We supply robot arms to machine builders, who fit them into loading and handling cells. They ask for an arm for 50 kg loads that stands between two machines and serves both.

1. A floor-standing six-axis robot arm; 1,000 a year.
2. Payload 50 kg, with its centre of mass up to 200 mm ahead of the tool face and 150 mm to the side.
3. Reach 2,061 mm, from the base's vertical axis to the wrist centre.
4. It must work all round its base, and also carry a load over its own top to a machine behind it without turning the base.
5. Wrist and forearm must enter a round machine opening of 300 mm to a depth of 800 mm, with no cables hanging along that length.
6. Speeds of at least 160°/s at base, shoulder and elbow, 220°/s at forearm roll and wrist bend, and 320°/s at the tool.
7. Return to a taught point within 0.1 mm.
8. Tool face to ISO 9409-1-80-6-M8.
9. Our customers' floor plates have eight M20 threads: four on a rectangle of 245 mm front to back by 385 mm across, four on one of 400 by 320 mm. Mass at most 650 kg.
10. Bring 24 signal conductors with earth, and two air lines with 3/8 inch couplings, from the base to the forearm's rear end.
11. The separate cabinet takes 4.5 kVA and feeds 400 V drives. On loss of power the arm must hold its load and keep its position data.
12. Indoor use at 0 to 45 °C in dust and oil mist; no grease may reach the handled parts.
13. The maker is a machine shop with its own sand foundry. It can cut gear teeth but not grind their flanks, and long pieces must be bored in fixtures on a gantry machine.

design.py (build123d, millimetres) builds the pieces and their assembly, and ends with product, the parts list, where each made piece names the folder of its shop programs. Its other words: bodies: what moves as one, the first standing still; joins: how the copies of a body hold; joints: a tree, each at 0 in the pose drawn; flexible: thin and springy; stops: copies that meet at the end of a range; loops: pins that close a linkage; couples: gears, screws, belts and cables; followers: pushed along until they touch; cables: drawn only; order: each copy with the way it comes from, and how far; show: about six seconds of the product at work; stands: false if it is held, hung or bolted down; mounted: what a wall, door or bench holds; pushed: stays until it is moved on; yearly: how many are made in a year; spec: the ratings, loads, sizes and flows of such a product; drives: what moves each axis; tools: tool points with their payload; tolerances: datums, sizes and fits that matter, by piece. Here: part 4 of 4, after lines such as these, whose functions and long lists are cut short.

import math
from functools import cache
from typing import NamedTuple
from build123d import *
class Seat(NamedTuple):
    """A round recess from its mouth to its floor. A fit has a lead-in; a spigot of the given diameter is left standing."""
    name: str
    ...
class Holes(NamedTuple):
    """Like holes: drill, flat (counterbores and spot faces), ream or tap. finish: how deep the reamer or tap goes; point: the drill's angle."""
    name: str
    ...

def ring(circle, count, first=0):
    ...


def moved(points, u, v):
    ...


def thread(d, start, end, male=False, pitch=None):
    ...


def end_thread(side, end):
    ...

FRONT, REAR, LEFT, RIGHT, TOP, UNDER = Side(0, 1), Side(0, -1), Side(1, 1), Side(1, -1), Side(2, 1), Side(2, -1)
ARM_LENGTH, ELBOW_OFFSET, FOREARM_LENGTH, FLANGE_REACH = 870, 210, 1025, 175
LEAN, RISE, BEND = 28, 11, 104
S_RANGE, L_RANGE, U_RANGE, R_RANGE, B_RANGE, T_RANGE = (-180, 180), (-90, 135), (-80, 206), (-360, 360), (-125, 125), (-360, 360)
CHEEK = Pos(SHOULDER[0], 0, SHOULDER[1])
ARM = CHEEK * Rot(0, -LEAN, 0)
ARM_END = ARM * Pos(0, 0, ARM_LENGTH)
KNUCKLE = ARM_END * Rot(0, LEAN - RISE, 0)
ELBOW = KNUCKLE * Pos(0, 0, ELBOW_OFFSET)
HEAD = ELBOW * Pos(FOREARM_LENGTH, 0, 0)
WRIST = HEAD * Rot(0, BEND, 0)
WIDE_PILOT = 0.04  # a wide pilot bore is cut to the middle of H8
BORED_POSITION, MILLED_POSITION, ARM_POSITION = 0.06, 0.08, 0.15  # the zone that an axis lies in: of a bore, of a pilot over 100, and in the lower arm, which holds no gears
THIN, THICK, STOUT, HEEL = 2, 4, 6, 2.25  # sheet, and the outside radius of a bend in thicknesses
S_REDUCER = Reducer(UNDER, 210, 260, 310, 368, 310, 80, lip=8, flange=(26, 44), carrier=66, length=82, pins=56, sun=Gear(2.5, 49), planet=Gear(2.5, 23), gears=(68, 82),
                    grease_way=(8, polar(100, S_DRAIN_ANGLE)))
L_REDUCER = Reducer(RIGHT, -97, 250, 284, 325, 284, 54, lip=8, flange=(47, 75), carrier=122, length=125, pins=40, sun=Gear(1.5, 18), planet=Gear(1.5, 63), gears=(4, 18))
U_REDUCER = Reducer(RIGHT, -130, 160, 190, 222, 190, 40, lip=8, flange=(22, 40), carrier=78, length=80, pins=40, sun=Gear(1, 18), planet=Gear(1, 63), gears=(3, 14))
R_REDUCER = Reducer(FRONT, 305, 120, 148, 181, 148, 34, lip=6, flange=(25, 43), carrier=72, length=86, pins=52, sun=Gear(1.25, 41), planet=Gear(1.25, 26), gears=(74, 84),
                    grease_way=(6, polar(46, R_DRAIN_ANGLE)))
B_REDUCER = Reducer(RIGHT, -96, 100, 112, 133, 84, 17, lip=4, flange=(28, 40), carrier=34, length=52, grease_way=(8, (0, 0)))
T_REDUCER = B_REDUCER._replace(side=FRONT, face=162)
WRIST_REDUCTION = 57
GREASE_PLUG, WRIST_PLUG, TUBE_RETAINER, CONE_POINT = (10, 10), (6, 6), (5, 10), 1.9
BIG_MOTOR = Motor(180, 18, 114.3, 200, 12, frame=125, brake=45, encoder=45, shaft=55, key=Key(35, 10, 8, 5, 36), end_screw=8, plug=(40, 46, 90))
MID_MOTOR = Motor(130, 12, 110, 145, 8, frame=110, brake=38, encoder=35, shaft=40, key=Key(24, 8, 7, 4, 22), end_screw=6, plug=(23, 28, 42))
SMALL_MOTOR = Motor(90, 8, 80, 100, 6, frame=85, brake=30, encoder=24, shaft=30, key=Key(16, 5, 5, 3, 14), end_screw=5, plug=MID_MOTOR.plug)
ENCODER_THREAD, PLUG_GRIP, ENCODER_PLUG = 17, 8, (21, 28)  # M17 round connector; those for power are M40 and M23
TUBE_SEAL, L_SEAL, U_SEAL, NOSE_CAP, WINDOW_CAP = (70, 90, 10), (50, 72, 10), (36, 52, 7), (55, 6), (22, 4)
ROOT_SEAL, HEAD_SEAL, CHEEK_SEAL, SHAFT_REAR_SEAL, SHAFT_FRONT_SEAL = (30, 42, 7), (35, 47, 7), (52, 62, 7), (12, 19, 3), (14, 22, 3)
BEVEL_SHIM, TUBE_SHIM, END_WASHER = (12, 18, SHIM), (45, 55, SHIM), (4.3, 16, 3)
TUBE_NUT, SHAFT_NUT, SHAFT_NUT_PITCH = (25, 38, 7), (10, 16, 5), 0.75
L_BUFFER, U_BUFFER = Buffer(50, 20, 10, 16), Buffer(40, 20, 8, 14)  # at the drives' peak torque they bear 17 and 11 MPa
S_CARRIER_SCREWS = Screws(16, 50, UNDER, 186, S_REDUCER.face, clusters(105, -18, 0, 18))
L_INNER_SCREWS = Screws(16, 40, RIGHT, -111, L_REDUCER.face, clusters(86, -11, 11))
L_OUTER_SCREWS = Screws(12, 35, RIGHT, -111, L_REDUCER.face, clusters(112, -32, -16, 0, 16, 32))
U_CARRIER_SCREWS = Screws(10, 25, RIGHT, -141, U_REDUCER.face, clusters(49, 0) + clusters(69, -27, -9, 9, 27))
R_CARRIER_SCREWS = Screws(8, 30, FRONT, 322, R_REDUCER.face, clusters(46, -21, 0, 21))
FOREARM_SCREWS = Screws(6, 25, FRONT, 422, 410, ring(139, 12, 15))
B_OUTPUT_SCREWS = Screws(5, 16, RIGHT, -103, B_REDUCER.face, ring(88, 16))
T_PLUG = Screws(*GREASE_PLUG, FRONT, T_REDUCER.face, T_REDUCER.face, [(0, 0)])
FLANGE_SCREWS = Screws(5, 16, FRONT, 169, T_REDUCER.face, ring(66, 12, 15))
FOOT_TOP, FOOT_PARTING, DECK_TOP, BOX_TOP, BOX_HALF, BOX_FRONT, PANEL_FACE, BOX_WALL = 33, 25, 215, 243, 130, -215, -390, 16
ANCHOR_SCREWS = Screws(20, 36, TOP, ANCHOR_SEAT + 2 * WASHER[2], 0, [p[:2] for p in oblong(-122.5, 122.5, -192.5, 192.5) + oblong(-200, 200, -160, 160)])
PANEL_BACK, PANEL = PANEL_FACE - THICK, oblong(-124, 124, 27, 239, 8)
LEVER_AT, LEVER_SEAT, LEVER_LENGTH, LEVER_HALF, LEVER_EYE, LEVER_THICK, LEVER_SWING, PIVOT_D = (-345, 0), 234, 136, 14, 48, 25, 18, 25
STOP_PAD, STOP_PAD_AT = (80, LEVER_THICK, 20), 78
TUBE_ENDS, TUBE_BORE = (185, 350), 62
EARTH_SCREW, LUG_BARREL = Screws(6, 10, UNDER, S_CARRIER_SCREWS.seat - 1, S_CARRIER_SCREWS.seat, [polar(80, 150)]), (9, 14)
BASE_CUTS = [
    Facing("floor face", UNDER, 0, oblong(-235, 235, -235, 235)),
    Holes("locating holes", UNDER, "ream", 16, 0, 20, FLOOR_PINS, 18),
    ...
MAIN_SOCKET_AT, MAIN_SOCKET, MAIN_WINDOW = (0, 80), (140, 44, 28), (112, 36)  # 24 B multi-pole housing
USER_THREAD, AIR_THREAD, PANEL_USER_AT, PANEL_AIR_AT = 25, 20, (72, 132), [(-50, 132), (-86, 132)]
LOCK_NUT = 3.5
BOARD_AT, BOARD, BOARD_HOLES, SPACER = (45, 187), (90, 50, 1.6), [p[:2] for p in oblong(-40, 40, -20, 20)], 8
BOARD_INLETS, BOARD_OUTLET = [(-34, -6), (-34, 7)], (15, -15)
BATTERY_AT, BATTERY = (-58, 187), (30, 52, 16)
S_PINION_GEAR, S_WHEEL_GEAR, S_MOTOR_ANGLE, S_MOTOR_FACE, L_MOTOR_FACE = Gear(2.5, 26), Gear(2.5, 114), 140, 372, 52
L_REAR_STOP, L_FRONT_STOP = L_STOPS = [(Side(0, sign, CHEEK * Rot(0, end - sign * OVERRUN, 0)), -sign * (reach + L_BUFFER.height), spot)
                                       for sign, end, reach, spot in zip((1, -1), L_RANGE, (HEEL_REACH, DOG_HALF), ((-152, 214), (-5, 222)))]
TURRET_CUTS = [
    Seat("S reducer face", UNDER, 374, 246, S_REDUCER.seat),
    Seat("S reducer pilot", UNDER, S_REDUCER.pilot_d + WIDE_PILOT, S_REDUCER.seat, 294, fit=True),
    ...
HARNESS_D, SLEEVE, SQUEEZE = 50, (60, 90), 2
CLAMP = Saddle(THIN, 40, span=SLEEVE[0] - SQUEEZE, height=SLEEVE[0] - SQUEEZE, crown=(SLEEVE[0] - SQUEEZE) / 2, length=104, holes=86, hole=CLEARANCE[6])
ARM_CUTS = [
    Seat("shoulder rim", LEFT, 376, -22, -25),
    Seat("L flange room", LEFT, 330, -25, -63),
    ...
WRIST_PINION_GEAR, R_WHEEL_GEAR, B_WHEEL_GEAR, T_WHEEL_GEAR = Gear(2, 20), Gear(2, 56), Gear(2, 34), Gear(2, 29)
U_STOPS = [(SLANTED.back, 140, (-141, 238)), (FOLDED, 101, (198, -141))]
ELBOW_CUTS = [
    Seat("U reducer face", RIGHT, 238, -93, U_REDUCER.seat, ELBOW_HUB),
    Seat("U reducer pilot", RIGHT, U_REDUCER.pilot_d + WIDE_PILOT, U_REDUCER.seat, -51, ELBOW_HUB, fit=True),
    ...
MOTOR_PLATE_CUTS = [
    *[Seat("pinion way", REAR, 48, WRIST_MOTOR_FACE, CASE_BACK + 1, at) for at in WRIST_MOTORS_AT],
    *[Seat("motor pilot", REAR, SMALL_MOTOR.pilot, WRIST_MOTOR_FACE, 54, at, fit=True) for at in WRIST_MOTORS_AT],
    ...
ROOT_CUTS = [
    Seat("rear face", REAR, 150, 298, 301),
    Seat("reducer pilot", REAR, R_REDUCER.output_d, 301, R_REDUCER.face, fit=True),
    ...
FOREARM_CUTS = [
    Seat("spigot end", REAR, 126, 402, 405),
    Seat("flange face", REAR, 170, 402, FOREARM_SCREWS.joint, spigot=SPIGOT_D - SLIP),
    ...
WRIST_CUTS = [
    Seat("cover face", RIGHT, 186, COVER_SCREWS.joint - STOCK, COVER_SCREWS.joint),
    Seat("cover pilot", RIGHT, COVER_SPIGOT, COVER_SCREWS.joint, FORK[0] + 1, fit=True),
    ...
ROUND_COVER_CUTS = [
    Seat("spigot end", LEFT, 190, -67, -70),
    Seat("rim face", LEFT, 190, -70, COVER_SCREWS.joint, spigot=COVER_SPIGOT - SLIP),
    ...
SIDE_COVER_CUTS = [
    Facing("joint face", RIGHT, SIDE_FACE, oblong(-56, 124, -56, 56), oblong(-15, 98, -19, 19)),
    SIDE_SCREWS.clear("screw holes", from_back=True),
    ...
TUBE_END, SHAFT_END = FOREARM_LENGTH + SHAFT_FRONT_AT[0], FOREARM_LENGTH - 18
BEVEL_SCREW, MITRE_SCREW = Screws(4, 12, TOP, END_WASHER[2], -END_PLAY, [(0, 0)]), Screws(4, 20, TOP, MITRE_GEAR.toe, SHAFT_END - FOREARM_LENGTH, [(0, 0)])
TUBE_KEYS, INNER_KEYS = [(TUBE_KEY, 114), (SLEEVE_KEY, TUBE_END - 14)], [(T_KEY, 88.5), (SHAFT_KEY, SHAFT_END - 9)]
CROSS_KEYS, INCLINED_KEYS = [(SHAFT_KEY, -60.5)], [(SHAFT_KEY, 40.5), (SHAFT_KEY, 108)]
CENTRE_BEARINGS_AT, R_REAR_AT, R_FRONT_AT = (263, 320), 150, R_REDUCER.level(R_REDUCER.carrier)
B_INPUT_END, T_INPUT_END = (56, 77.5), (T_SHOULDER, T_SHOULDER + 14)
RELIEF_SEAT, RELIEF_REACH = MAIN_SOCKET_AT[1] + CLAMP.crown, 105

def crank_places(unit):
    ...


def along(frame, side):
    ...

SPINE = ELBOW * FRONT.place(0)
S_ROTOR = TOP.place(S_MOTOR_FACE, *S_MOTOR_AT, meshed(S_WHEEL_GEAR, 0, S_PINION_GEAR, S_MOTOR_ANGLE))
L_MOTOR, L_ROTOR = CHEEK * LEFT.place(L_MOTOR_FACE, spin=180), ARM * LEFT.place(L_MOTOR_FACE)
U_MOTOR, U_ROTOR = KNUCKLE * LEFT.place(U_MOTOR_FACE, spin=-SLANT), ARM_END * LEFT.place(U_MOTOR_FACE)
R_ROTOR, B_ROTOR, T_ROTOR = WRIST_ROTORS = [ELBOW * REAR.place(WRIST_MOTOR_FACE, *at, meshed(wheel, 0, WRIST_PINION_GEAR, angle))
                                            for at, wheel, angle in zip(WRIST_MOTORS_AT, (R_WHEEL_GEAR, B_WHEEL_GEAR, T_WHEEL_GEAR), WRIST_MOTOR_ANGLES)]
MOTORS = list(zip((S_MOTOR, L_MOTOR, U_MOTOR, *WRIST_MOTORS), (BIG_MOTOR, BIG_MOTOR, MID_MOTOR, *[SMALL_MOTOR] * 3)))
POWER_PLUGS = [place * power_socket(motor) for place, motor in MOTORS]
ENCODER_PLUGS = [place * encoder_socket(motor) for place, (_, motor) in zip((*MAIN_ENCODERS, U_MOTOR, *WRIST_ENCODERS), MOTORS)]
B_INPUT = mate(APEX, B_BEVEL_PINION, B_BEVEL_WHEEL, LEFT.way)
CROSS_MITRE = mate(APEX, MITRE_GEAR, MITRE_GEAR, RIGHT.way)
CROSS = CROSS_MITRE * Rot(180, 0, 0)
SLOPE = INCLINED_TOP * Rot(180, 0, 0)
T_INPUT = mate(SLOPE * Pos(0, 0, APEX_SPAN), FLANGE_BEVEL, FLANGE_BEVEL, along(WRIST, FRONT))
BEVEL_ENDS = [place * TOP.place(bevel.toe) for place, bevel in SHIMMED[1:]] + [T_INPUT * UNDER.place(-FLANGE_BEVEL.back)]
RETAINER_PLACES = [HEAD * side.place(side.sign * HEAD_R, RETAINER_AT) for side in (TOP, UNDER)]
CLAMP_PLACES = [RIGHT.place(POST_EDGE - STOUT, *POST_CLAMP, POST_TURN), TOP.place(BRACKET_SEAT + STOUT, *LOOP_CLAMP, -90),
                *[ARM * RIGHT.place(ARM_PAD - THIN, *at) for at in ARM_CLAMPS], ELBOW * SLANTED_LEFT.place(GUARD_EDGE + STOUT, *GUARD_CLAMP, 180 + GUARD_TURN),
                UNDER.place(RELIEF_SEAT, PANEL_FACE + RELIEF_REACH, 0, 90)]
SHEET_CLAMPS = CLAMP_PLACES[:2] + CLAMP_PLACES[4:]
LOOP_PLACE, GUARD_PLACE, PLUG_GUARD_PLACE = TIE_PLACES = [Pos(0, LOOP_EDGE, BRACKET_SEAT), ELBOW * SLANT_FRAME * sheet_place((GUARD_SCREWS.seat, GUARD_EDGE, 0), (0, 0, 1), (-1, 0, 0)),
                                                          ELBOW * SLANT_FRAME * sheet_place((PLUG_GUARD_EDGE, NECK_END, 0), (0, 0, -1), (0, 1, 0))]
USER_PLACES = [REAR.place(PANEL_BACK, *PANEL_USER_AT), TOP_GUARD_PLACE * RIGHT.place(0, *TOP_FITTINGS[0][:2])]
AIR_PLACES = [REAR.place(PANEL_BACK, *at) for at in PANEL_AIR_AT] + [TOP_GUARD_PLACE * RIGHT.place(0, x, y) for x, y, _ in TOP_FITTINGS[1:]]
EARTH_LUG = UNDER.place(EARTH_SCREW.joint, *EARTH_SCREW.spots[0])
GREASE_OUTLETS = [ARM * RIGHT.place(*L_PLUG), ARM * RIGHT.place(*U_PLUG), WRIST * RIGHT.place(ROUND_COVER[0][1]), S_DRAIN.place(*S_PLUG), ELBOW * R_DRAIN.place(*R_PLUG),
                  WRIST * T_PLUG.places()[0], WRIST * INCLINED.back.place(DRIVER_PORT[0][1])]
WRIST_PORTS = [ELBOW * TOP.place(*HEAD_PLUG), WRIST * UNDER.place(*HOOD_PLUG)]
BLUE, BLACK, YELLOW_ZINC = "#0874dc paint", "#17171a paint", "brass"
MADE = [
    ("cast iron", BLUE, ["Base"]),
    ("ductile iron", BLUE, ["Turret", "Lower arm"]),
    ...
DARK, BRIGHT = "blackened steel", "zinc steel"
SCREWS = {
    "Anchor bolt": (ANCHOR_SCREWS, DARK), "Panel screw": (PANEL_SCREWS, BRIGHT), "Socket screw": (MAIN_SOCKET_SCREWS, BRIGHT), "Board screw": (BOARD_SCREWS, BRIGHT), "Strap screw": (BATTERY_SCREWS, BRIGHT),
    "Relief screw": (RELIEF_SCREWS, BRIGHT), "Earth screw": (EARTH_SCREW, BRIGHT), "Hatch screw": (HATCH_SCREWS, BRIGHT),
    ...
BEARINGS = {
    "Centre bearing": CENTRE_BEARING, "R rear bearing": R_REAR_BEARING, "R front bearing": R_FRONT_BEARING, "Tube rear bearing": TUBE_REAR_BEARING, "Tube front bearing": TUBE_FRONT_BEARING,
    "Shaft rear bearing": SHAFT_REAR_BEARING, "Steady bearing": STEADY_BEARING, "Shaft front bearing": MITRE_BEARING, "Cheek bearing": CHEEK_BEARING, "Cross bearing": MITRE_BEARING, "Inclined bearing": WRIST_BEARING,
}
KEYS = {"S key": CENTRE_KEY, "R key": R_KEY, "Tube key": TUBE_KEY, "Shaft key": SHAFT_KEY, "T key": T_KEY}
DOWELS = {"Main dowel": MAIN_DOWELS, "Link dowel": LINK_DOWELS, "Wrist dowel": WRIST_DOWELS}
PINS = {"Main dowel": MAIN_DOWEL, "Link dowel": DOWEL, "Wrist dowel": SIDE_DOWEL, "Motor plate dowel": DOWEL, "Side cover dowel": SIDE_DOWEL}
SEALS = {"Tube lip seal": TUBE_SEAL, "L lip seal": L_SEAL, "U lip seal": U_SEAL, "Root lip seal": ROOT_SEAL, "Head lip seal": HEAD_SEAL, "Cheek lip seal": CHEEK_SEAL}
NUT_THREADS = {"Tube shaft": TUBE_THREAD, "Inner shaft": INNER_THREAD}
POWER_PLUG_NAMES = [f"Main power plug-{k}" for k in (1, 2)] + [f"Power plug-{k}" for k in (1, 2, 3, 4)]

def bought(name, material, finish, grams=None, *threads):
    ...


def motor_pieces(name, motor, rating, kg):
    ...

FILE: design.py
def reducer_pieces(axis, unit, title, grams, *screws, end=0):
    tapped = [thread(BEVEL_SCREW.size, TOP.at(-end), TOP.at(end_thread(UNDER, -end).finish - end))] if end else []
    return {
        f"{axis} reducer case": bought(title, "steel", BLUE, grams[0]),
        f"{axis} reducer carrier": bought(title, "steel", "steel", grams[1], *[t for s in screws for t in s.threads()]),
        f"{axis} reducer {'crank' if unit.sun else 'input'}": bought(title, "steel", "steel", grams[2], *tapped),
        f"{axis} reducer seal": bought(title, "rubber NBR", "black rubber"),
        f"{axis} reducer O ring": bought(title, "rubber NBR", "black rubber"),
    }


def copies(name, *numbers):
    """The copies with these numbers; without numbers, a whole set of screws, or the only copy."""
    return [f"{name}-{k}" for k in numbers or range(1, 1 + (len(SCREWS[name][0].spots) if name in SCREWS else 1))]


def each(*names):
    return [copy for name in names for copy in ([name] if name[-1].isdigit() else copies(name))]


def motor_case(name, k, plug):
    return [f"{name} {part}-{k}" for part in ("stator", "brake", "encoder")] + [POWER_PLUG_NAMES[plug - 1], f"Encoder plug-{plug}"]


def reducer_case(axis):
    return each(f"{axis} reducer case", f"{axis} reducer seal", f"{axis} reducer O ring")


def whole_reducer(axis):
    return reducer_case(axis) + copies(f"{axis} reducer carrier") + (copies(f"{axis} reducer input") if axis in "BT" else copies(f"{axis} reducer crank", 1, 2, 3))


def rings(name, k=1):
    return [f"{name} inner-{k}", f"{name} outer-{k}"]


def hinge(name, on, moves, place, limits=None, drawn=0):
    """A hinge about the z axis of a place; limits count from the robot's home position."""
    return {"name": name, "type": "hinge", "on": on, "moves": moves, "at": place.position, "axis": along(place, TOP), **({"range": [end - drawn for end in limits]} if limits else {})}


def wrist_axis(name, *more):
    return {**hinge(name, *more), "after": {axis: 0 for axis in "SLURBT" if axis != name}}


def spindle(name, on, place):
    return hinge(name, on, name, place)


def couple(follows, drive, ratio, follower, driver, **more):
    return {"follows": follows, "drive": drive, "ratio": ratio, "between": each(follower, driver), **more}


def put(what, way=None, travel=150):
    names = what if isinstance(what, list) else [what] if what[0] == "@" else each(what)
    return {"put": names, **({"from": way, "travel": travel} if way is not None else {})}


def screw_in(name, frame=Location(), *numbers):
    screws = SCREWS[name][0]
    return put(copies(name, *numbers), along(frame, screws.side), screws.length + 20)


def from_the_sides(name, screws, lift, first=1):
    """Screws under an overhang: each half of the set is brought in from its own side."""
    return [{"put": [f"{name}-{k}" for k, place in enumerate(screws.places(), first) if way * place.position.Y > 0], "path": [lift, LEFT.way * way * 400]} for way in (1, -1)]


def group(name, way, travel, *steps):
    return [{"group": name, "steps": list(steps)}, put("@" + name, way, travel)]


def fit_motor(axis, name, k, place, screw):
    way = along(place, TOP)
    return group(f"{axis} drive", way, 200, put([f"{name} {part}-{k}" for part in ("stator", "rotor", "brake", "encoder")]), put(f"{axis} pinion", -way), put(screw, -way))


def press_dowel(name, k):
    frame, dowel, _ = DOWELS[name][k - 1]
    return put(f"{name}-{k}", along(frame, dowel.side), 100)


def fit_plug(k):
    return put(f"Grease plug-{k}", along(GREASE_OUTLETS[k - 1], TOP), 100)


def screw_bevel(k):
    way = along(BEVEL_ENDS[k - 1], TOP)
    return [put(f"End washer-{k}", way), put(f"Bevel screw-{k}", way)]


def drawing(cuts, datum, zone=None):
    """Every pilot, seat and reamed hole of a housing, placed from its main bore and the face at that bore's mouth. Seals' seats and wide pilots are H8."""
    main = next(cut for cut in cuts if cut.name == datum)
    bores = [(cut, (cut.mouth + cut.floor) / 2, cut.at) for cut in cuts if isinstance(cut, Seat) and cut.fit]
    bores += [(cut, cut.mouth - cut.side.sign * cut.finish / 2, spot) for cut in cuts if isinstance(cut, Holes) and cut.kind == "ream" for spot in cut.spots]
    return {"general": "ISO 2768-mK", "datums": [main.side.at(level, main.at[0], main.at[1] + main.d / 2 + out) for level, out in ((main.mouth, 2), ((main.mouth + main.floor) / 2, 0))],
            "features": [{"at": cut.side.at(level, *spot), "d": cut.d, "size": [-WIDE_PILOT, WIDE_PILOT] if round(cut.d % 1, 2) == WIDE_PILOT else "H8" if "seal" in cut.name else "H7",
                          "position": zone or (MILLED_POSITION if cut.d > 100 else BORED_POSITION)} for cut, level, spot in bores]}


def route(body, frame, *points):
    """Points of a cable on a body: where it passes, and which way."""
    return [[body, (frame * Pos(point)).position, ((frame * Pos(way)).position - frame.position).normalized()] for point, way in points]


def plug_end(body, k, encoder):
    place, (*_, length) = (ENCODER_PLUGS[k], ENCODER_PLUG) if encoder else (POWER_PLUGS[k], MOTORS[k][1].plug)
    return route(body, place, ((0, 0, length), (0, 0, -1)))


UP, AHEAD, ASIDE, OUT, TIP, DOWN_SLOPE = TOP.way, FRONT.way, LEFT.way, along(ELBOW, FRONT), along(WRIST, FRONT), along(SLOPE, TOP)
CRANKED = [("S", S_REDUCER, "base", Location()), ("L", L_REDUCER, "lower arm", ARM), ("U", U_REDUCER, "lower arm", ARM_END), ("R", R_REDUCER, "forearm", ELBOW)]
KEYED_LOOPS = [(gear, on, shaft, frame * Pos(0, 0, keys[0][1]), keys[0][0]) for gear, on, shaft, frame, keys in (
    ("B wheel", "elbow", "tube shaft", SPINE, TUBE_KEYS), ("T wheel", "elbow", "inner shaft", SPINE, INNER_KEYS), ("cross bevel", "wrist", "cross shaft", CROSS_MITRE, CROSS_KEYS))]
SLEEVE_MOUTH, FAN_OUT = ((-49, 2, 462), (-0.7, -0.4, 1)), ((190, -72, 112), (-1, 0, 0))


def through_sleeve(body, k):
    return route(body, CLAMP_PLACES[k], *[((0, end * SLEEVE[1] / 2, CLAMP.crown), (0, 1, 0)) for end in (-1, 1)])


def bundled(body, k, *points):
    """Points of the kth lead, which keeps its place in the bundle round a middle line."""
    return route(body, Location(), *[(Plane(point, Vector(way).cross(LEFT.way), way).from_local_coords(BUNDLE[k]), way) for point, way in points])


def through_s_axis(k):
    return bundled("base", k, ((-78, 0, 76), (1, 0, 0.4)), ((0, 0, 215), (0, 0, 1))) + bundled("turret", k, ((0, 0, 335), (0, 0, 1)))


def from_main_socket(k):
    up, across = BUNDLE[k]
    relief = [((PANEL_FACE + RELIEF_REACH + end * SLEEVE[1] / 2, *MAIN_SOCKET_AT), (1, 0, 0)) for end in (-1, 1)]
    return route("base", Location(), ((PANEL_BACK + 20, -1.3 * across, MAIN_SOCKET_AT[1] + 0.7 * up), (1, 0, 0))) + bundled("base", k, *relief) + through_s_axis(k)


def from_panel(k, place):
    return route("base", place, ((0, 0, -10), (0, 0, -1)), ((0, 0, -120), (0, 0, -1))) + through_s_axis(k)


def lead(d, points):
    return {"d": d, "finish": "black rubber", "through": points}


BUNDLE = ring(15, 2, -90) + ring(39, 13, 90)  # power of S and L in the middle; round them the six encoders, the other four motors, the user's cable and two air lines
HARNESS = (route("turret", Location(), SLEEVE_MOUTH) + through_sleeve("turret", 0)
           + route("turret", Location(), ((-314, -68, 399), (-0.45, -1, -1)), ((-292, -162, 358), (0.85, -1, 0))) + through_sleeve("turret", 1) + route("turret", Location(), ((-60, -209, 372), (1, -0.25, 0.1)))
           + route("lower arm", ARM, ((-58, -228, -50), (0.8, 0, 0.6)), ((-2, -229, 70), (0.15, 0, 1))) + through_sleeve("lower arm", 2) + through_sleeve("lower arm", 3)
           + route("lower arm", ARM, ((-98, -232, 705), (-0.3, 0, 1)), ((-56, -232, 850), (0.72, 0, 0.7))) + through_sleeve("elbow", 4)
           + route("elbow", ELBOW, ((266, -176, -15), (0.15, 1, 0.3)), ((279, -93, 70), (-0.7, 0.7, 1)), FAN_OUT))
# For each motor, the way of its power lead and of its encoder lead
TURRET_LEADS = [
    ([((-30, 42, 475), (-0.2, 0.4, 1)), ((-40, 145, 643), (-0.25, 1, -0.15))], [((-43, 41, 481), (-0.1, 0.1, 1)), ((-119, 33, 626), (-1, 0, 0.1)), ((-226, 4, 606), (-0.2, -0.15, -1))]),
    ([((-4, 92, 422), (0, 1, -0.1)), ((19, 290, 477), (0.2, 0, 1))], [((-14, 100, 423), (0, 1, 0.2)), ((-17, 267, 539), (0.85, 0, 1))]),
]
ELBOW_LEADS = [
    ([((109, -7, 107), (-0.1, 1, 0)), ((134, 126, 38), (0, 0.25, -1)), ((109, 143, -187), (-0.35, -0.2, -1))], [((111, -8, 117), (0, 1, 0)), ((145, 138, 20), (0, 0, -1)), ((150, 140, -229), (-0.4, 0, -1))]),
    ([((96, -6, 102), (-0.1, 1, 0)), ((60, 138, 44), (-0.9, 0.5, -1)), ((-81, 154, -20), (-0.4, -0.85, -1))], [((97, -8, 112), (0, 1, 0)), ((55, 152, 45), (-0.75, 0.3, -1))]),
    ([((64, -71, 133), (-1, 0, 0.25)), ((-89, -59, 106), (0, 0.1, -1))], [((60, -85, 125), (-1, -0.1, 0)), ((-41, -100, 114), (-1, 0, -0.4))]),
    ([((61, -11, 112), (-0.7, 1, 0.1)), ((-82, 97, 92), (-0.2, 0.25, -1))], [((82, -9, 109), (-0.25, 1, 0)), ((-37, 150, 78), (-0.9, 0.3, -1))]),
]

product = {
    "name": "Six-axis industrial robot arm, 50 kg",
    "yearly": 1000,
    "pieces": {
        **{name: {"folder": name.lower().replace(" ", "_"), "material": material, "finish": finish, **({"threads": [NUT_THREADS[name]]} if name in NUT_THREADS else {})}
           for material, finish, names in MADE for name in names},
        **{name: {"bought": f"ISO4762 M{s.size}x{s.length}", "finish": finish} for name, (s, finish) in SCREWS.items()},
        **{f"{name} {part}": {"bought": f"BEARING {b.number}"} if not b.kind else bought(f"{b.kind.format(b.number)}, {b.bore} x {b.d} x {b.width}", "steel", "steel")
           for name, b in BEARINGS.items() for part in ("inner", "outer")},
        **{name: bought(f"parallel key DIN 6885{'-3' * (k.height < 0.65 * k.width)} A {k.width} x {k.height} x {k.length}", "steel", "steel") for name, k in KEYS.items()},
        **{name: bought("diamond dowel pin {} x {}, hardened and ground, shank r6".format(*size), "steel", "steel") if name in DOWELS else {"bought": "ISO2338 {}x{}".format(*size)} for name, size in PINS.items()},
        **{name: bought("radial shaft seal DIN 3760 A {} x {} x {}".format(*size), "rubber FKM", "black rubber") for name, size in SEALS.items()},
        **{name: bought("slim shaft seal G {} x {} x {}".format(*size), "rubber NBR", "black rubber") for name, size in (("Shaft rear seal", SHAFT_REAR_SEAL), ("Shaft front seal", SHAFT_FRONT_SEAL))},
        **{name: bought("shim ring DIN 988 {} x {} x {}".format(*size), "steel", "steel") for name, size in (("Bevel shim", BEVEL_SHIM), ("Tube shim", TUBE_SHIM))},
        "End washer": bought("hardened shaft end washer {} x {} x {}".format(*END_WASHER), "steel", DARK),
        "Circlip": {**bought("circlip DIN 471 35 x 1.5", "spring steel", DARK), "flexible": True},
        "Snap ring": {**bought("snap ring SB 24, a circlip without lugs", "spring steel", DARK), "flexible": True},
        "Tube nut": bought("slotted lock nut DIN 981 KM 5, M25 x 1.5", "steel", "steel", None, thread(TUBE_NUT[0], TOP.at(0), TOP.at(TUBE_NUT[2]))),
        "Shaft nut": {"bought": f"ISO4035 M{SHAFT_NUT[0]}x{SHAFT_NUT_PITCH}"},
        "Tube retainer screw": bought("cone-point set screw ISO 4027 M{} x {}".format(*TUBE_RETAINER), "steel", BLUE, None, thread(TUBE_RETAINER[0], TOP.at(0), TOP.at(CONE_POINT - TUBE_RETAINER[1]), male=True)),
        **motor_pieces("Main motor", BIG_MOTOR, "400 V 3.7 kW, 23.5 N m at 18 A, wound for 4500 rpm", 23),
        **motor_pieces("U motor", MID_MOTOR, "400 V 1.3 kW, 8.3 N m at 6.4 A, wound for 4500 rpm", 10),
        **motor_pieces("Wrist motor", SMALL_MOTOR, "400 V 1 kW, 3.2 N m at 3 A, wound for 5500 rpm", 4.5),
        **reducer_pieces("S", S_REDUCER, "hollow cycloidal reducer, 1960 N m, ratio 27.29, with main bearing", (14000, 24500, 600), S_CARRIER_SCREWS),
        **reducer_pieces("L", L_REDUCER, "cycloidal reducer, 3136 N m, ratio 141, with main bearing", (12000, 29000, 1000), L_INNER_SCREWS, L_OUTER_SCREWS),
        **reducer_pieces("U", U_REDUCER, "cycloidal reducer, 1225 N m, ratio 141, with main bearing", (4200, 8800, 350), U_CARRIER_SCREWS),
        **reducer_pieces("R", R_REDUCER, "hollow cycloidal reducer, 400 N m, ratio 33.98, with taper-roller main bearings for a tilting moment of 2000 N m", (4300, 5700, 170), R_CARRIER_SCREWS),
        **reducer_pieces("B", B_REDUCER, "cycloidal reducer, 245 N m, ratio 57, with main bearing", (1500, 1950, 150), B_OUTPUT_SCREWS, end=B_INPUT_END[1]),
        **reducer_pieces("T", T_REDUCER, "cycloidal reducer, 245 N m, ratio 57, with main bearing", (1500, 1950, 150), FLANGE_SCREWS, T_PLUG, end=T_INPUT_END[1]),
        "Anchor bolt": bought("anchor bolt M20 x 70", "steel", DARK, None, thread(20, TOP.at(0), TOP.at(-ANCHOR_SCREWS.length), male=True, pitch=2.5)),
        "Anchor washer": {"bought": "ISO7089 M20"},
        "Cable bush": bought(f"push-in conduit bush for a bore of {TUBE_BORE}", "nylon PA6", "black plastic", 7),
        "Nose cap": bought("sealing cap VK {} x {}".format(*NOSE_CAP), "rubber NBR", BLUE),
        "Window cap": bought("sealing cap VK {} x {}".format(*WINDOW_CAP), "rubber NBR", BLUE),
        **{name: bought("polyurethane stop buffer {} x {}, 90 Shore A, with M{} stud".format(*size), "polyurethane rubber", BLUE, grams, thread(size.stud, TOP.at(0), TOP.at(-size.stud_length), male=True))
           for name, size, grams in (("Buffer", L_BUFFER, 85), ("Elbow buffer", U_BUFFER, 52))},
        "Stop pad": bought("polyurethane buffer pad {} x {} x {}, 90 Shore A".format(*STOP_PAD), "polyurethane rubber", BLUE, 50),
        "Grease nipple": bought("grease nipple DIN 71412 A M6", "steel", BRIGHT, 3, thread(6, TOP.at(0), TOP.at(-5), male=True)),
        **{name: {"bought": "ISO4026 M{}x{}".format(*size), "finish": BLUE} for name, size in (("Grease plug", GREASE_PLUG), ("Wrist plug", WRIST_PLUG))},
        "Main socket": bought("heavy-duty connector 24 B, bulkhead housing with modular inserts, 690 V, 70 A contacts for S and L and 40 A for the other motors", "aluminium", "grey paint", 420),
        "User socket": bought("round panel connector M25, 24 poles and earth", "brass", "nickel", 45, thread(USER_THREAD, TOP.at(0), TOP.at(-10), male=True)),
        "Air coupling": bought("bulkhead air coupling 3/8 inch, M20", "brass", "nickel", 40, thread(AIR_THREAD, TOP.at(0), TOP.at(-10), male=True)),
        **{name: bought(f"lock nut M{size} x 1.5", "brass", "nickel", 7, thread(size, TOP.at(0), TOP.at(-LOCK_NUT))) for name, size in (("Socket nut", USER_THREAD), ("Coupling nut", AIR_THREAD))},
        "Earth lug": bought("angled ring lug M6 for 6 mm2, tinned", "copper", "nickel", 3),
        **{name: bought(f"keyed power and brake plug M{motor.plug[0]}, 6 poles, 630 V, {amps} A", "zinc", BLACK, grams, thread(motor.plug[0], TOP.at(0), TOP.at(PLUG_GRIP + 2)))
           for name, motor, amps, grams in (("Main power plug", BIG_MOTOR, 70, 380), ("Power plug", MID_MOTOR, 30, 90))},
        "Encoder plug": bought("keyed signal plug M17, 8 poles", "zinc", BLACK, 40, thread(ENCODER_THREAD, TOP.at(0), TOP.at(PLUG_GRIP + 2))),
        "Board spacer": bought("hexagon spacer M3 x 8, male and female", "brass", "brass", 2, thread(3, TOP.at(0), TOP.at(-THICK), male=True), thread(3, TOP.at(SPACER), TOP.at(SPACER - 6))),
        "Encoder battery": bought("primary lithium battery pack 3.6 V 4 Ah, 2 x ER6, with fuse, lead and plug", "plastic", "white plastic", 40),
    },
    "bodies": {
        "base": ["Base-1"],
        "stop lever": ["Stop lever-1"],
        "turret": each("Turret", "S case screw", "S motor screw", "L motor screw", "L case screw", "Centre bearing outer-2", "Tube lip seal", "L lip seal", "Harness post", "Loop bracket", "Bracket screw", "Main dowel-2", "Main dowel-3")
        + reducer_case("S") + reducer_case("L") + motor_case("Main motor", 1, 1) + motor_case("Main motor", 2, 2) + copies("Pad cover", 1, 2, 3, 4) + copies("Pad screw", *range(1, 9))
        + copies("Buffer", 1, 2) + copies("Grease nipple", 1, 2) + copies("Harness sleeve", 1, 2) + copies("Harness clamp", 1, 2) + copies("Clamp screw", 1, 2, 3, 4) + copies("Tie screw", 1, 2, 3),
        "lower arm": each("Lower arm", "L reducer carrier", "U reducer carrier", "L inner screw", "L outer screw", "U carrier screw", "Main dowel-4", "Link dowel-1", "Lower plate", "Upper plate", "Plate screw", "Arm clamp screw")
        + copies("Grease plug", 1, 2) + copies("Harness sleeve", 3, 4) + copies("Harness clamp", 3, 4),
        "elbow": each("Elbow housing", "U case screw", "U motor screw", "U lip seal", "Motor plate", "Motor plate screw", "Wrist motor screw", "R rear bearing outer", "Shaft rear bearing outer", "Nose ring",
                      "R case screw", "Grease nipple-3", "Grease nipple-4", "Elbow guard", "Elbow guard screw", "Top guard", "Top guard screw", "Plug guard", "Plug guard screw", "User socket-2",
                      "Harness sleeve-5", "Harness clamp-5", "Clamp screw-5", "Clamp screw-6")
        + reducer_case("U") + reducer_case("R") + motor_case("U motor", 1, 3) + [copy for k in (1, 2, 3) for copy in motor_case("Wrist motor", k, k + 3)] + copies("Motor plate dowel", 1, 2) + copies("Air coupling", 3, 4)
        + copies("Socket nut", 2) + copies("Coupling nut", 3, 4) + copies("Elbow buffer", 1, 2) + copies("Link dowel", 2, 3) + copies("Tie screw", 4, 5, 6),
        "forearm": each("Forearm", "Forearm root", "R reducer carrier", "R front bearing outer", "R carrier screw", "Forearm screw", "Nose cap", "Tube front bearing outer", "B case screw", "Cross housing",
                        "Cross housing screw", "Cheek bearing inner", "Wrist plug-1", "Grease plug-5", "Root lip seal", "Head lip seal", "Tube shim", "Wedge ring", "Wrist dowel-1")
        + reducer_case("B") + copies("Cross bearing outer", 1, 2) + copies("Tube retainer screw", 1, 2) + copies("Link dowel", 4, 5),
        "wrist": each("Wrist body", "Round cover", "B reducer carrier", "B output screw", "Round cover screw", "Cheek bearing outer", "Cheek lip seal", "Side cover", "Side cover screw", "Window cap", "Snap ring",
                      "Wrist plug-2", "Link dowel-6", "T case screw")
        + reducer_case("T") + copies("Inclined bearing outer", 1, 2) + copies("Side cover dowel", 1, 2) + copies("Grease plug", 3, 7) + copies("Wrist dowel", 2, 3),
        "flange": each("Tool flange", "T reducer carrier", "Flange screw", "Grease plug-6", "Wrist dowel-4"),
        "S centre gear": each("S centre gear", "S gear wheel", "S key") + copies("Centre bearing inner", 1, 2),
        "S rotor": each("Main motor rotor-1", "S pinion", "S pinion screw"),
        "L rotor": each("Main motor rotor-2", "L pinion", "L pinion screw"),
        "U rotor": each("U motor rotor", "U pinion", "U pinion screw"),
        **{f"{axis} rotor": each(f"Wrist motor rotor-{k}", f"{axis} pinion", f"Wrist pinion screw-{k}") for k, axis in enumerate("RBT", 1)},
        **{f"{axis} crank {k}": copies(f"{axis} reducer crank", k) for axis, *_ in CRANKED for k in (1, 2, 3)},
        "R centre gear": each("R centre gear", "R gear wheel", "R key", "R rear bearing inner", "R front bearing inner", "Tube rear bearing outer"),
        "tube shaft": each("Tube shaft", "Tube nut", "B bevel pinion", "Circlip", "Tube rear bearing inner", "Tube front bearing inner", "Steady bearing outer", "Shaft rear seal", "Shaft front seal")
        + copies("Tube key", 1, 2) + copies("Shaft front bearing outer", 1, 2),
        "B input": each("B reducer input", "B bevel wheel", "Shaft key-5", "Bevel shim-2", "End washer-1", "Bevel screw-1"),
        "inner shaft": each("Inner shaft", "T key", "Shaft nut", "Shaft key-1", "Mitre gear", "Bevel shim-1", "Mitre screw", "Shaft rear bearing inner", "Steady bearing inner")
        + copies("Shaft front bearing inner", 1, 2),
        "cross shaft": each("Cross shaft", "Cross spacer", "Shaft key-2", "End washer-2", "Bevel screw-2") + copies("Cross bearing inner", 1, 2) + copies("Bevel shim", 3, 7),
        "B wheel": ["B gear wheel-1"], "T wheel": ["T gear wheel-1"], "cross bevel": ["Cross bevel-1"],
        "inclined shaft": each("Inclined shaft", "Cross bevel-2", "Flange bevel-1") + copies("Shaft key", 3, 4) + copies("Inclined bearing inner", 1, 2)
        + copies("Bevel shim", 4, 5) + copies("End washer", 3, 4) + copies("Bevel screw", 3, 4),
        "T input": each("T reducer input", "Flange bevel-2", "Shaft key-6", "Bevel shim-6", "End washer-5", "Bevel screw-5"),
    },
    # Each long shaft is located at one end; the outer rings of its other bearings float in their seats
    # Each centre gear has both inner rings pressed on; the outer rings slide into greased seats, and the shoulders of carrier and housing hold it between them
    "joins": [[*each(a, b), "press"] for a, b in [
        ("Cable tube", "Base"), ("Cable bush-1", "Cable tube"), ("Cable bush-2", "Cable tube"),
        ("Stop pivot", "Base"), *[(f"{name}-{k}", holder) for name, dowels in DOWELS.items() for k, (*_, holder) in enumerate(dowels, 1)],
        ("Root lip seal", "Forearm root"), ("Head lip seal", "Forearm"), ("Cheek lip seal", "Wrist body"),
        ("Tube lip seal", "Turret"), ("L lip seal", "Turret"), ("U lip seal", "Elbow housing"), ("Nose cap", "Forearm"), ("Window cap", "Side cover"),
        ("S gear wheel", "S centre gear"),
        ("R gear wheel", "R centre gear"), ("R rear bearing inner", "R centre gear"), ("R front bearing inner", "R centre gear"),
        ("Tube front bearing inner", "B bevel pinion"), ("Cheek bearing inner", "Cross housing"),
        *[(part, "Tube shaft") for part in ("B bevel pinion", "Tube rear bearing inner", "Steady bearing outer", "Shaft rear seal", "Shaft front seal")],
        ("Shaft rear bearing inner", "Inner shaft"),
        *[(f"{part}-{k}", holder) for k in (1, 2) for part, holder in (
            ("Centre bearing inner", "S centre gear"), ("Shaft front bearing inner", "Inner shaft"), ("Cross bearing inner", "Cross shaft"), ("Inclined bearing inner", "Inclined shaft"),
            ("Motor plate dowel", "Elbow housing"), ("Side cover dowel", "Wrist body"))],
    ]] + [[f"Harness sleeve-{k}", f"Harness clamp-{k}", "clamp"] for k in range(1, 1 + len(CLAMP_PLACES))]
    + [[f"Stop pad-{k}", "Base-1", "glue"] for k in (1, 2)] + [["Circlip-1", "B bevel pinion-1", "snap"], ["Snap ring-1", "Side cover-1", "snap"]],
    "joints": [
        hinge("S", "base", "turret", TOP.place(S_REDUCER.seat), S_RANGE),
        hinge("L", "turret", "lower arm", CHEEK * LEFT.place(0), L_RANGE, -LEAN),
        hinge("U", "lower arm", "elbow", KNUCKLE * RIGHT.place(U_REDUCER.seat), U_RANGE, RISE - LEAN),
        wrist_axis("R", "elbow", "forearm", ELBOW * FRONT.place(R_REDUCER.seat), R_RANGE),
        wrist_axis("B", "forearm", "wrist", HEAD * RIGHT.place(0), B_RANGE, -BEND),
        wrist_axis("T", "wrist", "flange", WRIST * FRONT.place(T_REDUCER.face), T_RANGE),
        hinge("stop lever", "base", "stop lever", Pos(*LEVER_AT, LEVER_SEAT), (-LEVER_SWING, LEVER_SWING)),
        *[spindle(f"{axis} crank {k}", on, frame * place) for axis, unit, on, frame in CRANKED for k, place in enumerate(crank_places(unit), 1)],
        spindle("S centre gear", "turret", TOP.place(CENTRE_BEARINGS_AT[1])),
        spindle("S rotor", "turret", S_ROTOR), spindle("L rotor", "turret", L_ROTOR), spindle("U rotor", "elbow", U_ROTOR),
        spindle("R rotor", "elbow", R_ROTOR), spindle("B rotor", "elbow", B_ROTOR), spindle("T rotor", "elbow", T_ROTOR),
        spindle("R centre gear", "elbow", SPINE * Pos(0, 0, R_REAR_AT)),
        spindle("tube shaft", "forearm", SPINE * Pos(0, 0, TUBE_END)), spindle("inner shaft", "forearm", SPINE * Pos(0, 0, TUBE_END)),
        spindle("B input", "forearm", B_INPUT), spindle("cross shaft", "forearm", CROSS),
        *[spindle(gear, on, place) for gear, on, _, place, _ in KEYED_LOOPS],
        spindle("inclined shaft", "wrist", SLOPE), spindle("T input", "wrist", T_INPUT),
    ],
    "stops": [{"joint": "stop lever", "at": way * LEVER_SWING, "between": ["Stop lever-1", f"Stop pad-{k}"]} for k, way in ((1, 1), (2, -1))],
    "followers": [{"joint": "stop lever", "between": ["Stop lever-1", "Turret-1"], "pushed": True}],
    # The wrist is a differential: R's turn adds to that of the B and T wheels, and B's to that of the cross shaft. So these three gears count from the link of
    # their mates, their shafts from the forearm, and the key between the two closes the loop
    "loops": [{"between": [gear, shaft], "at": (place * Pos(key.d / 2, 0, 0)).position, "axis": along(place, TOP)} for gear, _, shaft, place, key in KEYED_LOOPS],

    "couples": [
        *[couple(f"{axis} crank {k}", axis, way * unit.pins, f"{axis} reducer crank-{k}", f"{axis} reducer {output}", unit=True)
          for (axis, unit, *_), way, output in zip(CRANKED, (-1, 1, 1, -1), ("case", "carrier") * 2) for k in (1, 2, 3)],
        couple("S centre gear", "S crank 1", S_REDUCER.ratio / S_REDUCER.pins, "S centre gear", "S reducer crank"),
        couple("S rotor", "S centre gear", -S_WHEEL_GEAR.r / S_PINION_GEAR.r, "S pinion", "S gear wheel"),
        couple("L rotor", "L crank 1", L_REDUCER.ratio / L_REDUCER.pins, "L pinion", "L reducer crank"),
        couple("U rotor", "U crank 1", U_REDUCER.ratio / U_REDUCER.pins, "U pinion", "U reducer crank"),
        couple("R centre gear", "R crank 1", -R_REDUCER.ratio / R_REDUCER.pins, "R centre gear", "R reducer crank"),
        couple("R rotor", "R centre gear", R_WHEEL_GEAR.r / WRIST_PINION_GEAR.r, "R pinion", "R gear wheel"),
        couple("B input", "B", WRIST_REDUCTION, "B reducer input", "B reducer carrier", unit=True),
        couple("tube shaft", "B input", -1, "B bevel pinion", "B bevel wheel"),
        couple("B rotor", "B wheel", B_WHEEL_GEAR.r / WRIST_PINION_GEAR.r, "B pinion", "B gear wheel"),
        couple("T input", "T", -WRIST_REDUCTION, "T reducer input", "T reducer carrier", unit=True),
        couple("inclined shaft", "T input", -1, "Flange bevel-1", "Flange bevel-2"),
        couple("cross bevel", "inclined shaft", -1, "Cross bevel-1", "Cross bevel-2"),
        couple("inner shaft", "cross shaft", 1, "Mitre gear", "Cross shaft"),
        couple("T rotor", "T wheel", T_WHEEL_GEAR.r / WRIST_PINION_GEAR.r, "T pinion", "T gear wheel"),
    ],
    # Whole ratios 120, 141, 141, 95, 97 and 83; at top speed the motors run at 3600 to 5000 rpm, and at peak give up to 2.8 times their rated torque
    "drives": [
        {"joint": "S", "by": ["Main motor stator-1", "Main motor rotor-1"], "rated": 1950, "peak": 4800, "speed": 180, "brake": True},
        {"joint": "L", "by": ["Main motor stator-2", "Main motor rotor-2"], "rated": 2800, "peak": 7000, "speed": 178, "brake": True},
        {"joint": "U", "by": ["U motor stator-1", "U motor rotor-1"], "rated": 990, "peak": 2700, "speed": 178, "brake": True},
        {"joint": "R", "by": ["Wrist motor stator-1", "Wrist motor rotor-1"], "rated": 216, "peak": 600, "speed": 250, "brake": True},
        {"joint": "B", "by": ["Wrist motor stator-2", "Wrist motor rotor-2"], "rated": 216, "peak": 600, "speed": 250, "brake": True, "with": "R"},
        {"joint": "T", "by": ["Wrist motor stator-3", "Wrist motor rotor-3"], "rated": 147, "peak": 450, "speed": 360, "brake": True, "with": "B"},
    ],
    "tools": [{"on": "Tool flange-1", "at": (WRIST * Pos(FLANGE_REACH, 0, 0)).position, "payload_kg": 50}],
    # Rails, all from the cabinet through the main socket, where the stop button's contactors cut motor power and brake supply:
    #   motor power 400 V three-phase from six amplifiers; at top speed the motors' own voltage is 330 V at most. Rated and peak current, contacts and wire:
    #     S and L 18 and 50 A each, 70 A, 6 mm2; U 6.4 and 18 A, 30 A, 1.5 mm2; R, B and T 3 and 8.4 A each, 30 A, 1 mm2
    #   earth to each motor's frame, which bonds turret and elbow, and to a screw of its own in the base
    #   brakes 24 V, 1 A each on S and L, 0.5 A on the others; encoders 5 V, 0.15 A each
    #   encoder backup 3.6 V, under 1 mA, from the battery through the battery board
    # Each motor takes one lead to its power plug (phases, earth, brake) and one to its encoder plug (supply, backup, serial pair); 24 user conductors and two air lines
    # run to the top guard. From the panel through the S axis they lie loose, as robot cable for +/-360 degrees of twist a metre, of which S asks 240
    "cables": [
        {"d": HARNESS_D, "finish": "#b9b9b6 fabric", "through": HARNESS},  # a slack fabric sleeve over the elbow's eleven loose leads, 9 thick at most, which bend at four diameters or more
        *[lead(6 if encoder else 14, from_main_socket(k + 2 * encoder) + route("turret", Location(), *points) + plug_end("turret", k, encoder))
          for k, leads in enumerate(TURRET_LEADS) for encoder, points in enumerate(leads)],
        *[lead(6 if k < 8 else 9, from_main_socket(k) + bundled("turret", k, SLEEVE_MOUTH)) for k in range(4, 12)],
        *[lead(8, from_panel(k, place) + bundled("turret", k, SLEEVE_MOUTH)) for k, place in enumerate(USER_PLACES[:1] + AIR_PLACES[:2], 12)],
        *[lead(6 if encoder else 9, route("elbow", ELBOW, FAN_OUT, *points) + plug_end("elbow", k, encoder)) for k, leads in enumerate(ELBOW_LEADS, 2) for encoder, points in enumerate(leads)],
        *[lead(8, route("elbow", ELBOW, ((240, -74, 114), (-1, 0, 0))) + route("elbow", place, ((0, 0, -10), (0, 0, 1)))) for place in USER_PLACES[1:] + AIR_PLACES[2:]],
        *[{"d": 1.6, "finish": f"{colour} plastic", "through": route("base", FRONT.place(PANEL_BACK), ((BATTERY_AT[0] + 5 * pole, BATTERY_AT[1] - BATTERY[1] / 2, 8), (0, -1, 0)),
                                                                     ((-20, 168 + 3 * pole, 36), (1, 0.6, 0)), ((*moved(BOARD_INLETS, BOARD_AT[0] + 1.25 * pole, BOARD_AT[1])[0], 12), (0, 0, -1)))}
          for pole, colour in ((1, "red"), (-1, "black"))],
        {"d": 5, "finish": "black rubber", "through": route("base", FRONT.place(PANEL_BACK), ((*moved([BOARD_OUTLET], *BOARD_AT)[0], 12), (0, 0, 1)),
                                                            ((92, 150, 130), (0.2, -1, 0.2)), ((78, 92, 80), (-0.4, -0.2, -1)), ((38, MAIN_SOCKET_AT[1] + 8, 20), (0, 0, -1)))},
        {"d": 5, "finish": "green plastic", "through": route("base", Location(), ((PANEL_BACK + 20, 50, MAIN_SOCKET_AT[1] - 8), (1, 0, 0)), ((-170, 55, 80), (1, 0, 0.3)))
         + route("base", EARTH_LUG, ((-LUG_BARREL[0], 0, LUG_BARREL[1]), (0, 0, -1)))},
    ],
    "order": [
        put("Base"), put("Cable tube", UP), put("Cable bush-1", -UP), put(copies("Stop pad", 1, 2), UP), put("Stop lever", UP), put("Stop pivot", UP), press_dowel("Main dowel", 1), fit_plug(4),
        *group("turret", UP, 300,
               put("Turret"), put("Tube lip seal", -UP), press_dowel("Main dowel", 2), press_dowel("Main dowel", 3),
               *group("S centre", -UP, 200, put("S centre gear"), put("S key", AHEAD), put("S gear wheel", UP), put(rings("Centre bearing", 2), UP), put(rings("Centre bearing"), -UP)),
               put(whole_reducer("S"), -UP), screw_in("S case screw")),
        screw_in("S carrier screw"), put("Earth lug", -UP, 200), screw_in("Earth screw"), put("Cable bush-2", UP, 20),
        put("Grease nipple-1", UP, 20), put("Grease nipple-2", ASIDE), *[put(f"Buffer-{k}", side.way, 30) for k, (side, *_) in enumerate(L_STOPS, 1)],
        *[step for k, way in ((0, -ASIDE), (2, ASIDE)) for step in (put(copies("Pad cover", k + 1, k + 2), way), put(copies("Pad screw", *range(2 * k + 1, 2 * k + 5)), way))],
        *fit_motor("S", "Main motor", 1, S_ROTOR, "S pinion screw"), screw_in("S motor screw"),
        put(each("Harness post", "Loop bracket"), UP), screw_in("Bracket screw"),
        put(whole_reducer("L"), -ASIDE), screw_in("L case screw"), put("L lip seal", ASIDE),
        *fit_motor("L", "Main motor", 2, L_ROTOR, "L pinion screw"), screw_in("L motor screw"),
        *group("lower arm", -ASIDE, 300, put("Lower arm"), press_dowel("Main dowel", 4), press_dowel("Link dowel", 1), put(copies("Grease plug", 1, 2), -ASIDE)),
        screw_in("L inner screw"), screw_in("L outer screw"),
        *group("elbow", ASIDE, 300,
               put("Elbow housing"), press_dowel("Link dowel", 2), press_dowel("Link dowel", 3), put(whole_reducer("U"), -ASIDE), screw_in("U case screw"), put("U lip seal", ASIDE),
               *fit_motor("U", "U motor", 1, U_ROTOR, "U pinion screw"), screw_in("U motor screw"),
               *[put(f"Elbow buffer-{k}", along(ELBOW, side), 30) for k, (side, *_) in enumerate(U_STOPS, 1)],
               put("Grease nipple-3", along(ELBOW, TOP)), put("Grease nipple-4", ASIDE), put(copies("Motor plate dowel", 1, 2), -OUT),
               *group("R centre", OUT, 200, put("R centre gear"), put(rings("R rear bearing"), -OUT), put(rings("R front bearing"), OUT), put("R key", along(SPINE, FRONT))),
               put("R gear wheel", -OUT), put(whole_reducer("R"), OUT), put("Nose ring", OUT), screw_in("R case screw", ELBOW)),
        screw_in("U carrier screw"),
        *group("forearm root", OUT, 150, put("Forearm root"), put("Root lip seal", OUT), press_dowel("Link dowel", 4), press_dowel("Link dowel", 5), fit_plug(5)), screw_in("R carrier screw", ELBOW),
        *group("forearm", OUT, 400,
               put("Forearm"), put("Head lip seal", OUT), put("Tube shim", OUT),
               *group("long shafts", OUT, 1050,
                      put("Tube shaft"), put(rings("Steady bearing"), -OUT), put("Inner shaft", OUT, 1000),
                      put("Shaft rear seal", -OUT), put("Shaft front seal", OUT), put(rings("Shaft front bearing"), OUT), put(rings("Shaft front bearing", 2), OUT), put("Bevel shim-1", OUT),
                      put(["Shaft key-1", "Tube key-2"], along(SPINE, FRONT)),
                      *group("sleeve", OUT, 150, put("B bevel pinion"), put("Wedge ring", -OUT), put(rings("Tube front bearing"), -OUT), put("Circlip", -OUT)),
                      put("Mitre gear", OUT), put("Mitre screw", OUT)),
               *[put(f"Tube retainer screw-{k}", along(place, TOP), 50) for k, place in enumerate(RETAINER_PLACES, 1)]),
        *from_the_sides("Forearm screw", FOREARM_SCREWS, OUT * 250),
        # The nose stays open, so that a drift backs the shafts while their rear bearings go on
        put(rings("Tube rear bearing"), -OUT), {"put": ["Tube key-1"], "path": [ASIDE * 10, -OUT * 150]}, put("B gear wheel", -OUT), put("Tube nut", -OUT),
        {"put": ["T key-1"], "path": [ASIDE * 10, -OUT * 150]}, put("T gear wheel", -OUT), put("Shaft nut", -OUT), put(rings("Shaft rear bearing"), -OUT),
        put("Nose cap", OUT), put("Motor plate", -OUT), screw_in("Motor plate screw", ELBOW),
        *[step for k, axis in enumerate("RBT", 1) for step in fit_motor(axis, "Wrist motor", k, WRIST_ROTORS[k - 1], f"Wrist pinion screw-{k}")], screw_in("Wrist motor screw", ELBOW),
        *group("wrist body", TIP, 220, put("Wrist body"), press_dowel("Link dowel", 6), press_dowel("Wrist dowel", 3), put(copies("Side cover dowel", 1, 2), ASIDE)), press_dowel("Wrist dowel", 1),
        *group("cross shaft", ASIDE, 100,
               put("Cross housing"),
               *group("cross spindle", -ASIDE, 80, put("Cross shaft"), put("Bevel shim-7", ASIDE), put(rings("Cross bearing"), ASIDE), put("Cross spacer", ASIDE)),
               put(rings("Cross bearing", 2), ASIDE)),
        screw_in("Cross housing screw"), put("Cheek lip seal", ASIDE), put(rings("Cheek bearing"), ASIDE),
        put("Bevel shim-3", ASIDE), {"put": ["Shaft key-2"], "path": [along(CROSS, FRONT) * 5, ASIDE * 50]}, put("Cross bevel-1", ASIDE), *screw_bevel(2),
        *group("B reducer", -ASIDE, 150, put(whole_reducer("B")), put("Bevel shim-2", ASIDE), put("Shaft key-5", along(B_INPUT, FRONT)), put("B bevel wheel", ASIDE), *screw_bevel(1)),
        screw_in("B case screw"),
        *group("round cover", -ASIDE, 150, put("Round cover"), press_dowel("Wrist dowel", 2), fit_plug(3)), screw_in("B output screw"), screw_in("Round cover screw"),
        *group("T reducer", TIP, 150, put(whole_reducer("T")), fit_plug(6), put("Bevel shim-6", -TIP), put("Shaft key-6", along(T_INPUT, FRONT)), put("Flange bevel-2", -TIP), *screw_bevel(5)),
        screw_in("T case screw", WRIST),
        # The upper gear's hub nests in the boss, and a finger holds it through the window while the shaft slides in
        *group("side cover", ASIDE, 100,
               put("Side cover"), {"put": ["Cross bevel-2"], "path": [-DOWN_SLOPE * 6, -TIP * 18 - ASIDE * 26, -ASIDE * 100]},
               *group("inclined shaft", DOWN_SLOPE, 150,
                      put("Inclined shaft"), put(rings("Inclined bearing"), -DOWN_SLOPE), put(rings("Inclined bearing", 2), DOWN_SLOPE),
                      put("Bevel shim-4", -DOWN_SLOPE), put("Bevel shim-5", DOWN_SLOPE), put(copies("Shaft key", 3, 4), along(SLOPE, FRONT))),
               put("Snap ring", DOWN_SLOPE, 30), put("Flange bevel-1", DOWN_SLOPE), *screw_bevel(4),
               {"put": ["End washer-3"], "path": [-DOWN_SLOPE * 2, -TIP * 18 - ASIDE * 22, -ASIDE * 100]}, put("Bevel screw-3", -DOWN_SLOPE), fit_plug(7)),
        screw_in("Side cover screw"), put("Window cap", ASIDE),
        *group("tool flange", TIP, 150, put("Tool flange"), press_dowel("Wrist dowel", 4)), screw_in("Flange screw", WRIST),
        *[put(f"Wrist plug-{k}", along(place, TOP), 20) for k, place in enumerate(WRIST_PORTS, 1)],
        put(each("Lower plate", "Upper plate"), -ASIDE), screw_in("Plate screw"),
        *[put(f"Harness {part}-{k}", along(place, TOP), 100) for k, place in enumerate(CLAMP_PLACES[:4], 1) for part in ("sleeve", "clamp")],
        screw_in("Clamp screw", SHEET_CLAMPS[0], 1, 2), screw_in("Clamp screw", SHEET_CLAMPS[1], 3, 4), screw_in("Arm clamp screw"),
        *[put(name, along(place, TOP), 20) for name, place in zip(POWER_PLUG_NAMES + copies("Encoder plug", *range(1, 7)), POWER_PLUGS + ENCODER_PLUGS)],
        put("Plug guard", ASIDE), screw_in("Plug guard screw"),
        *group("top guard", -ASIDE, 150, put("Top guard"), put(["User socket-2", *copies("Air coupling", 3, 4)], along(ELBOW, TOP)),
               put(["Socket nut-2", *copies("Coupling nut", 3, 4)], along(ELBOW, UNDER))), screw_in("Top guard screw"),
        *group("elbow guard", -ASIDE, 200, put("Elbow guard"), put("Harness sleeve-5", ASIDE), put("Harness clamp-5", ASIDE), screw_in("Clamp screw", SHEET_CLAMPS[2], 5, 6)),
        screw_in("Elbow guard screw", ELBOW), screw_in("Tie screw", LOOP_PLACE, 1, 2, 3), screw_in("Tie screw", GUARD_PLACE, 4, 5), screw_in("Tie screw", PLUG_GUARD_PLACE, 6),
        *group("panel", -AHEAD, 200,
               put("Connector panel"), put(["Main socket-1", "User socket-1", *copies("Air coupling", 1, 2)], -AHEAD), screw_in("Socket screw"),
               put(["Socket nut-1", *copies("Coupling nut", 1, 2)], AHEAD), put("Relief bracket", AHEAD), screw_in("Relief screw"),
               put("Harness sleeve-6", -UP), put("Harness clamp-6", -UP), screw_in("Clamp screw", SHEET_CLAMPS[3], 7, 8)),
        screw_in("Panel screw"),
        *group("battery", -AHEAD, 100,
               put("Battery cover"), put(copies("Board spacer", 1, 2, 3, 4), AHEAD), put("Battery board", AHEAD), screw_in("Board screw"),
               put("Encoder battery", AHEAD), put("Battery strap", AHEAD), screw_in("Strap screw")),
        screw_in("Hatch screw"),
        *from_the_sides("Anchor washer", ANCHOR_SCREWS, UP * 30), *from_the_sides("Anchor washer", ANCHOR_SCREWS, UP * 30, first=9), *from_the_sides("Anchor bolt", ANCHOR_SCREWS, UP * 70),
    ],
    "show": [
        {"move": {"S": -50, "L": 62, "U": 2, "R": 0, "B": 62, "T": 0}, "seconds": 1.4},
        {"move": {"S": -50, "L": 72, "U": 2, "R": 0, "B": 72, "T": 90}, "seconds": 0.7},
        {"move": {"S": 10, "L": 25, "U": 25, "R": 90, "B": 110, "T": 0}, "seconds": 1.3},
        {"move": {"S": 75, "L": 60, "U": 35, "R": 180, "B": 165, "T": -280}, "seconds": 1.4},
        {"move": {"S": 0, "L": 0, "U": 0, "R": 0, "B": 0, "T": 0}, "seconds": 1.5},
    ],
    "tolerances": {name: drawing(*sheet) for name, *sheet in (
        ("Base", BASE_CUTS, "reducer pilot"), ("Turret", TURRET_CUTS, "S reducer pilot"), ("Lower arm", ARM_CUTS, "L reducer pilot", ARM_POSITION), ("Elbow housing", ELBOW_CUTS, "R reducer pilot"),
        ("Motor plate", MOTOR_PLATE_CUTS, "shaft bearing seat"), ("Forearm root", ROOT_CUTS, "reducer pilot"), ("Forearm", FOREARM_CUTS, "B reducer pilot"),
        ("Wrist body", WRIST_CUTS, "cover pilot"), ("Round cover", ROUND_COVER_CUTS, "reducer pilot"), ("Side cover", SIDE_COVER_CUTS, "bearing bore"))},
    "stands": False,
    "mounted": each("Base", "Anchor bolt"),
    "spec": {"grams": 570000, "watts": 4500, "mates": [["Tool flange-1", "PCD 80"]]},
}
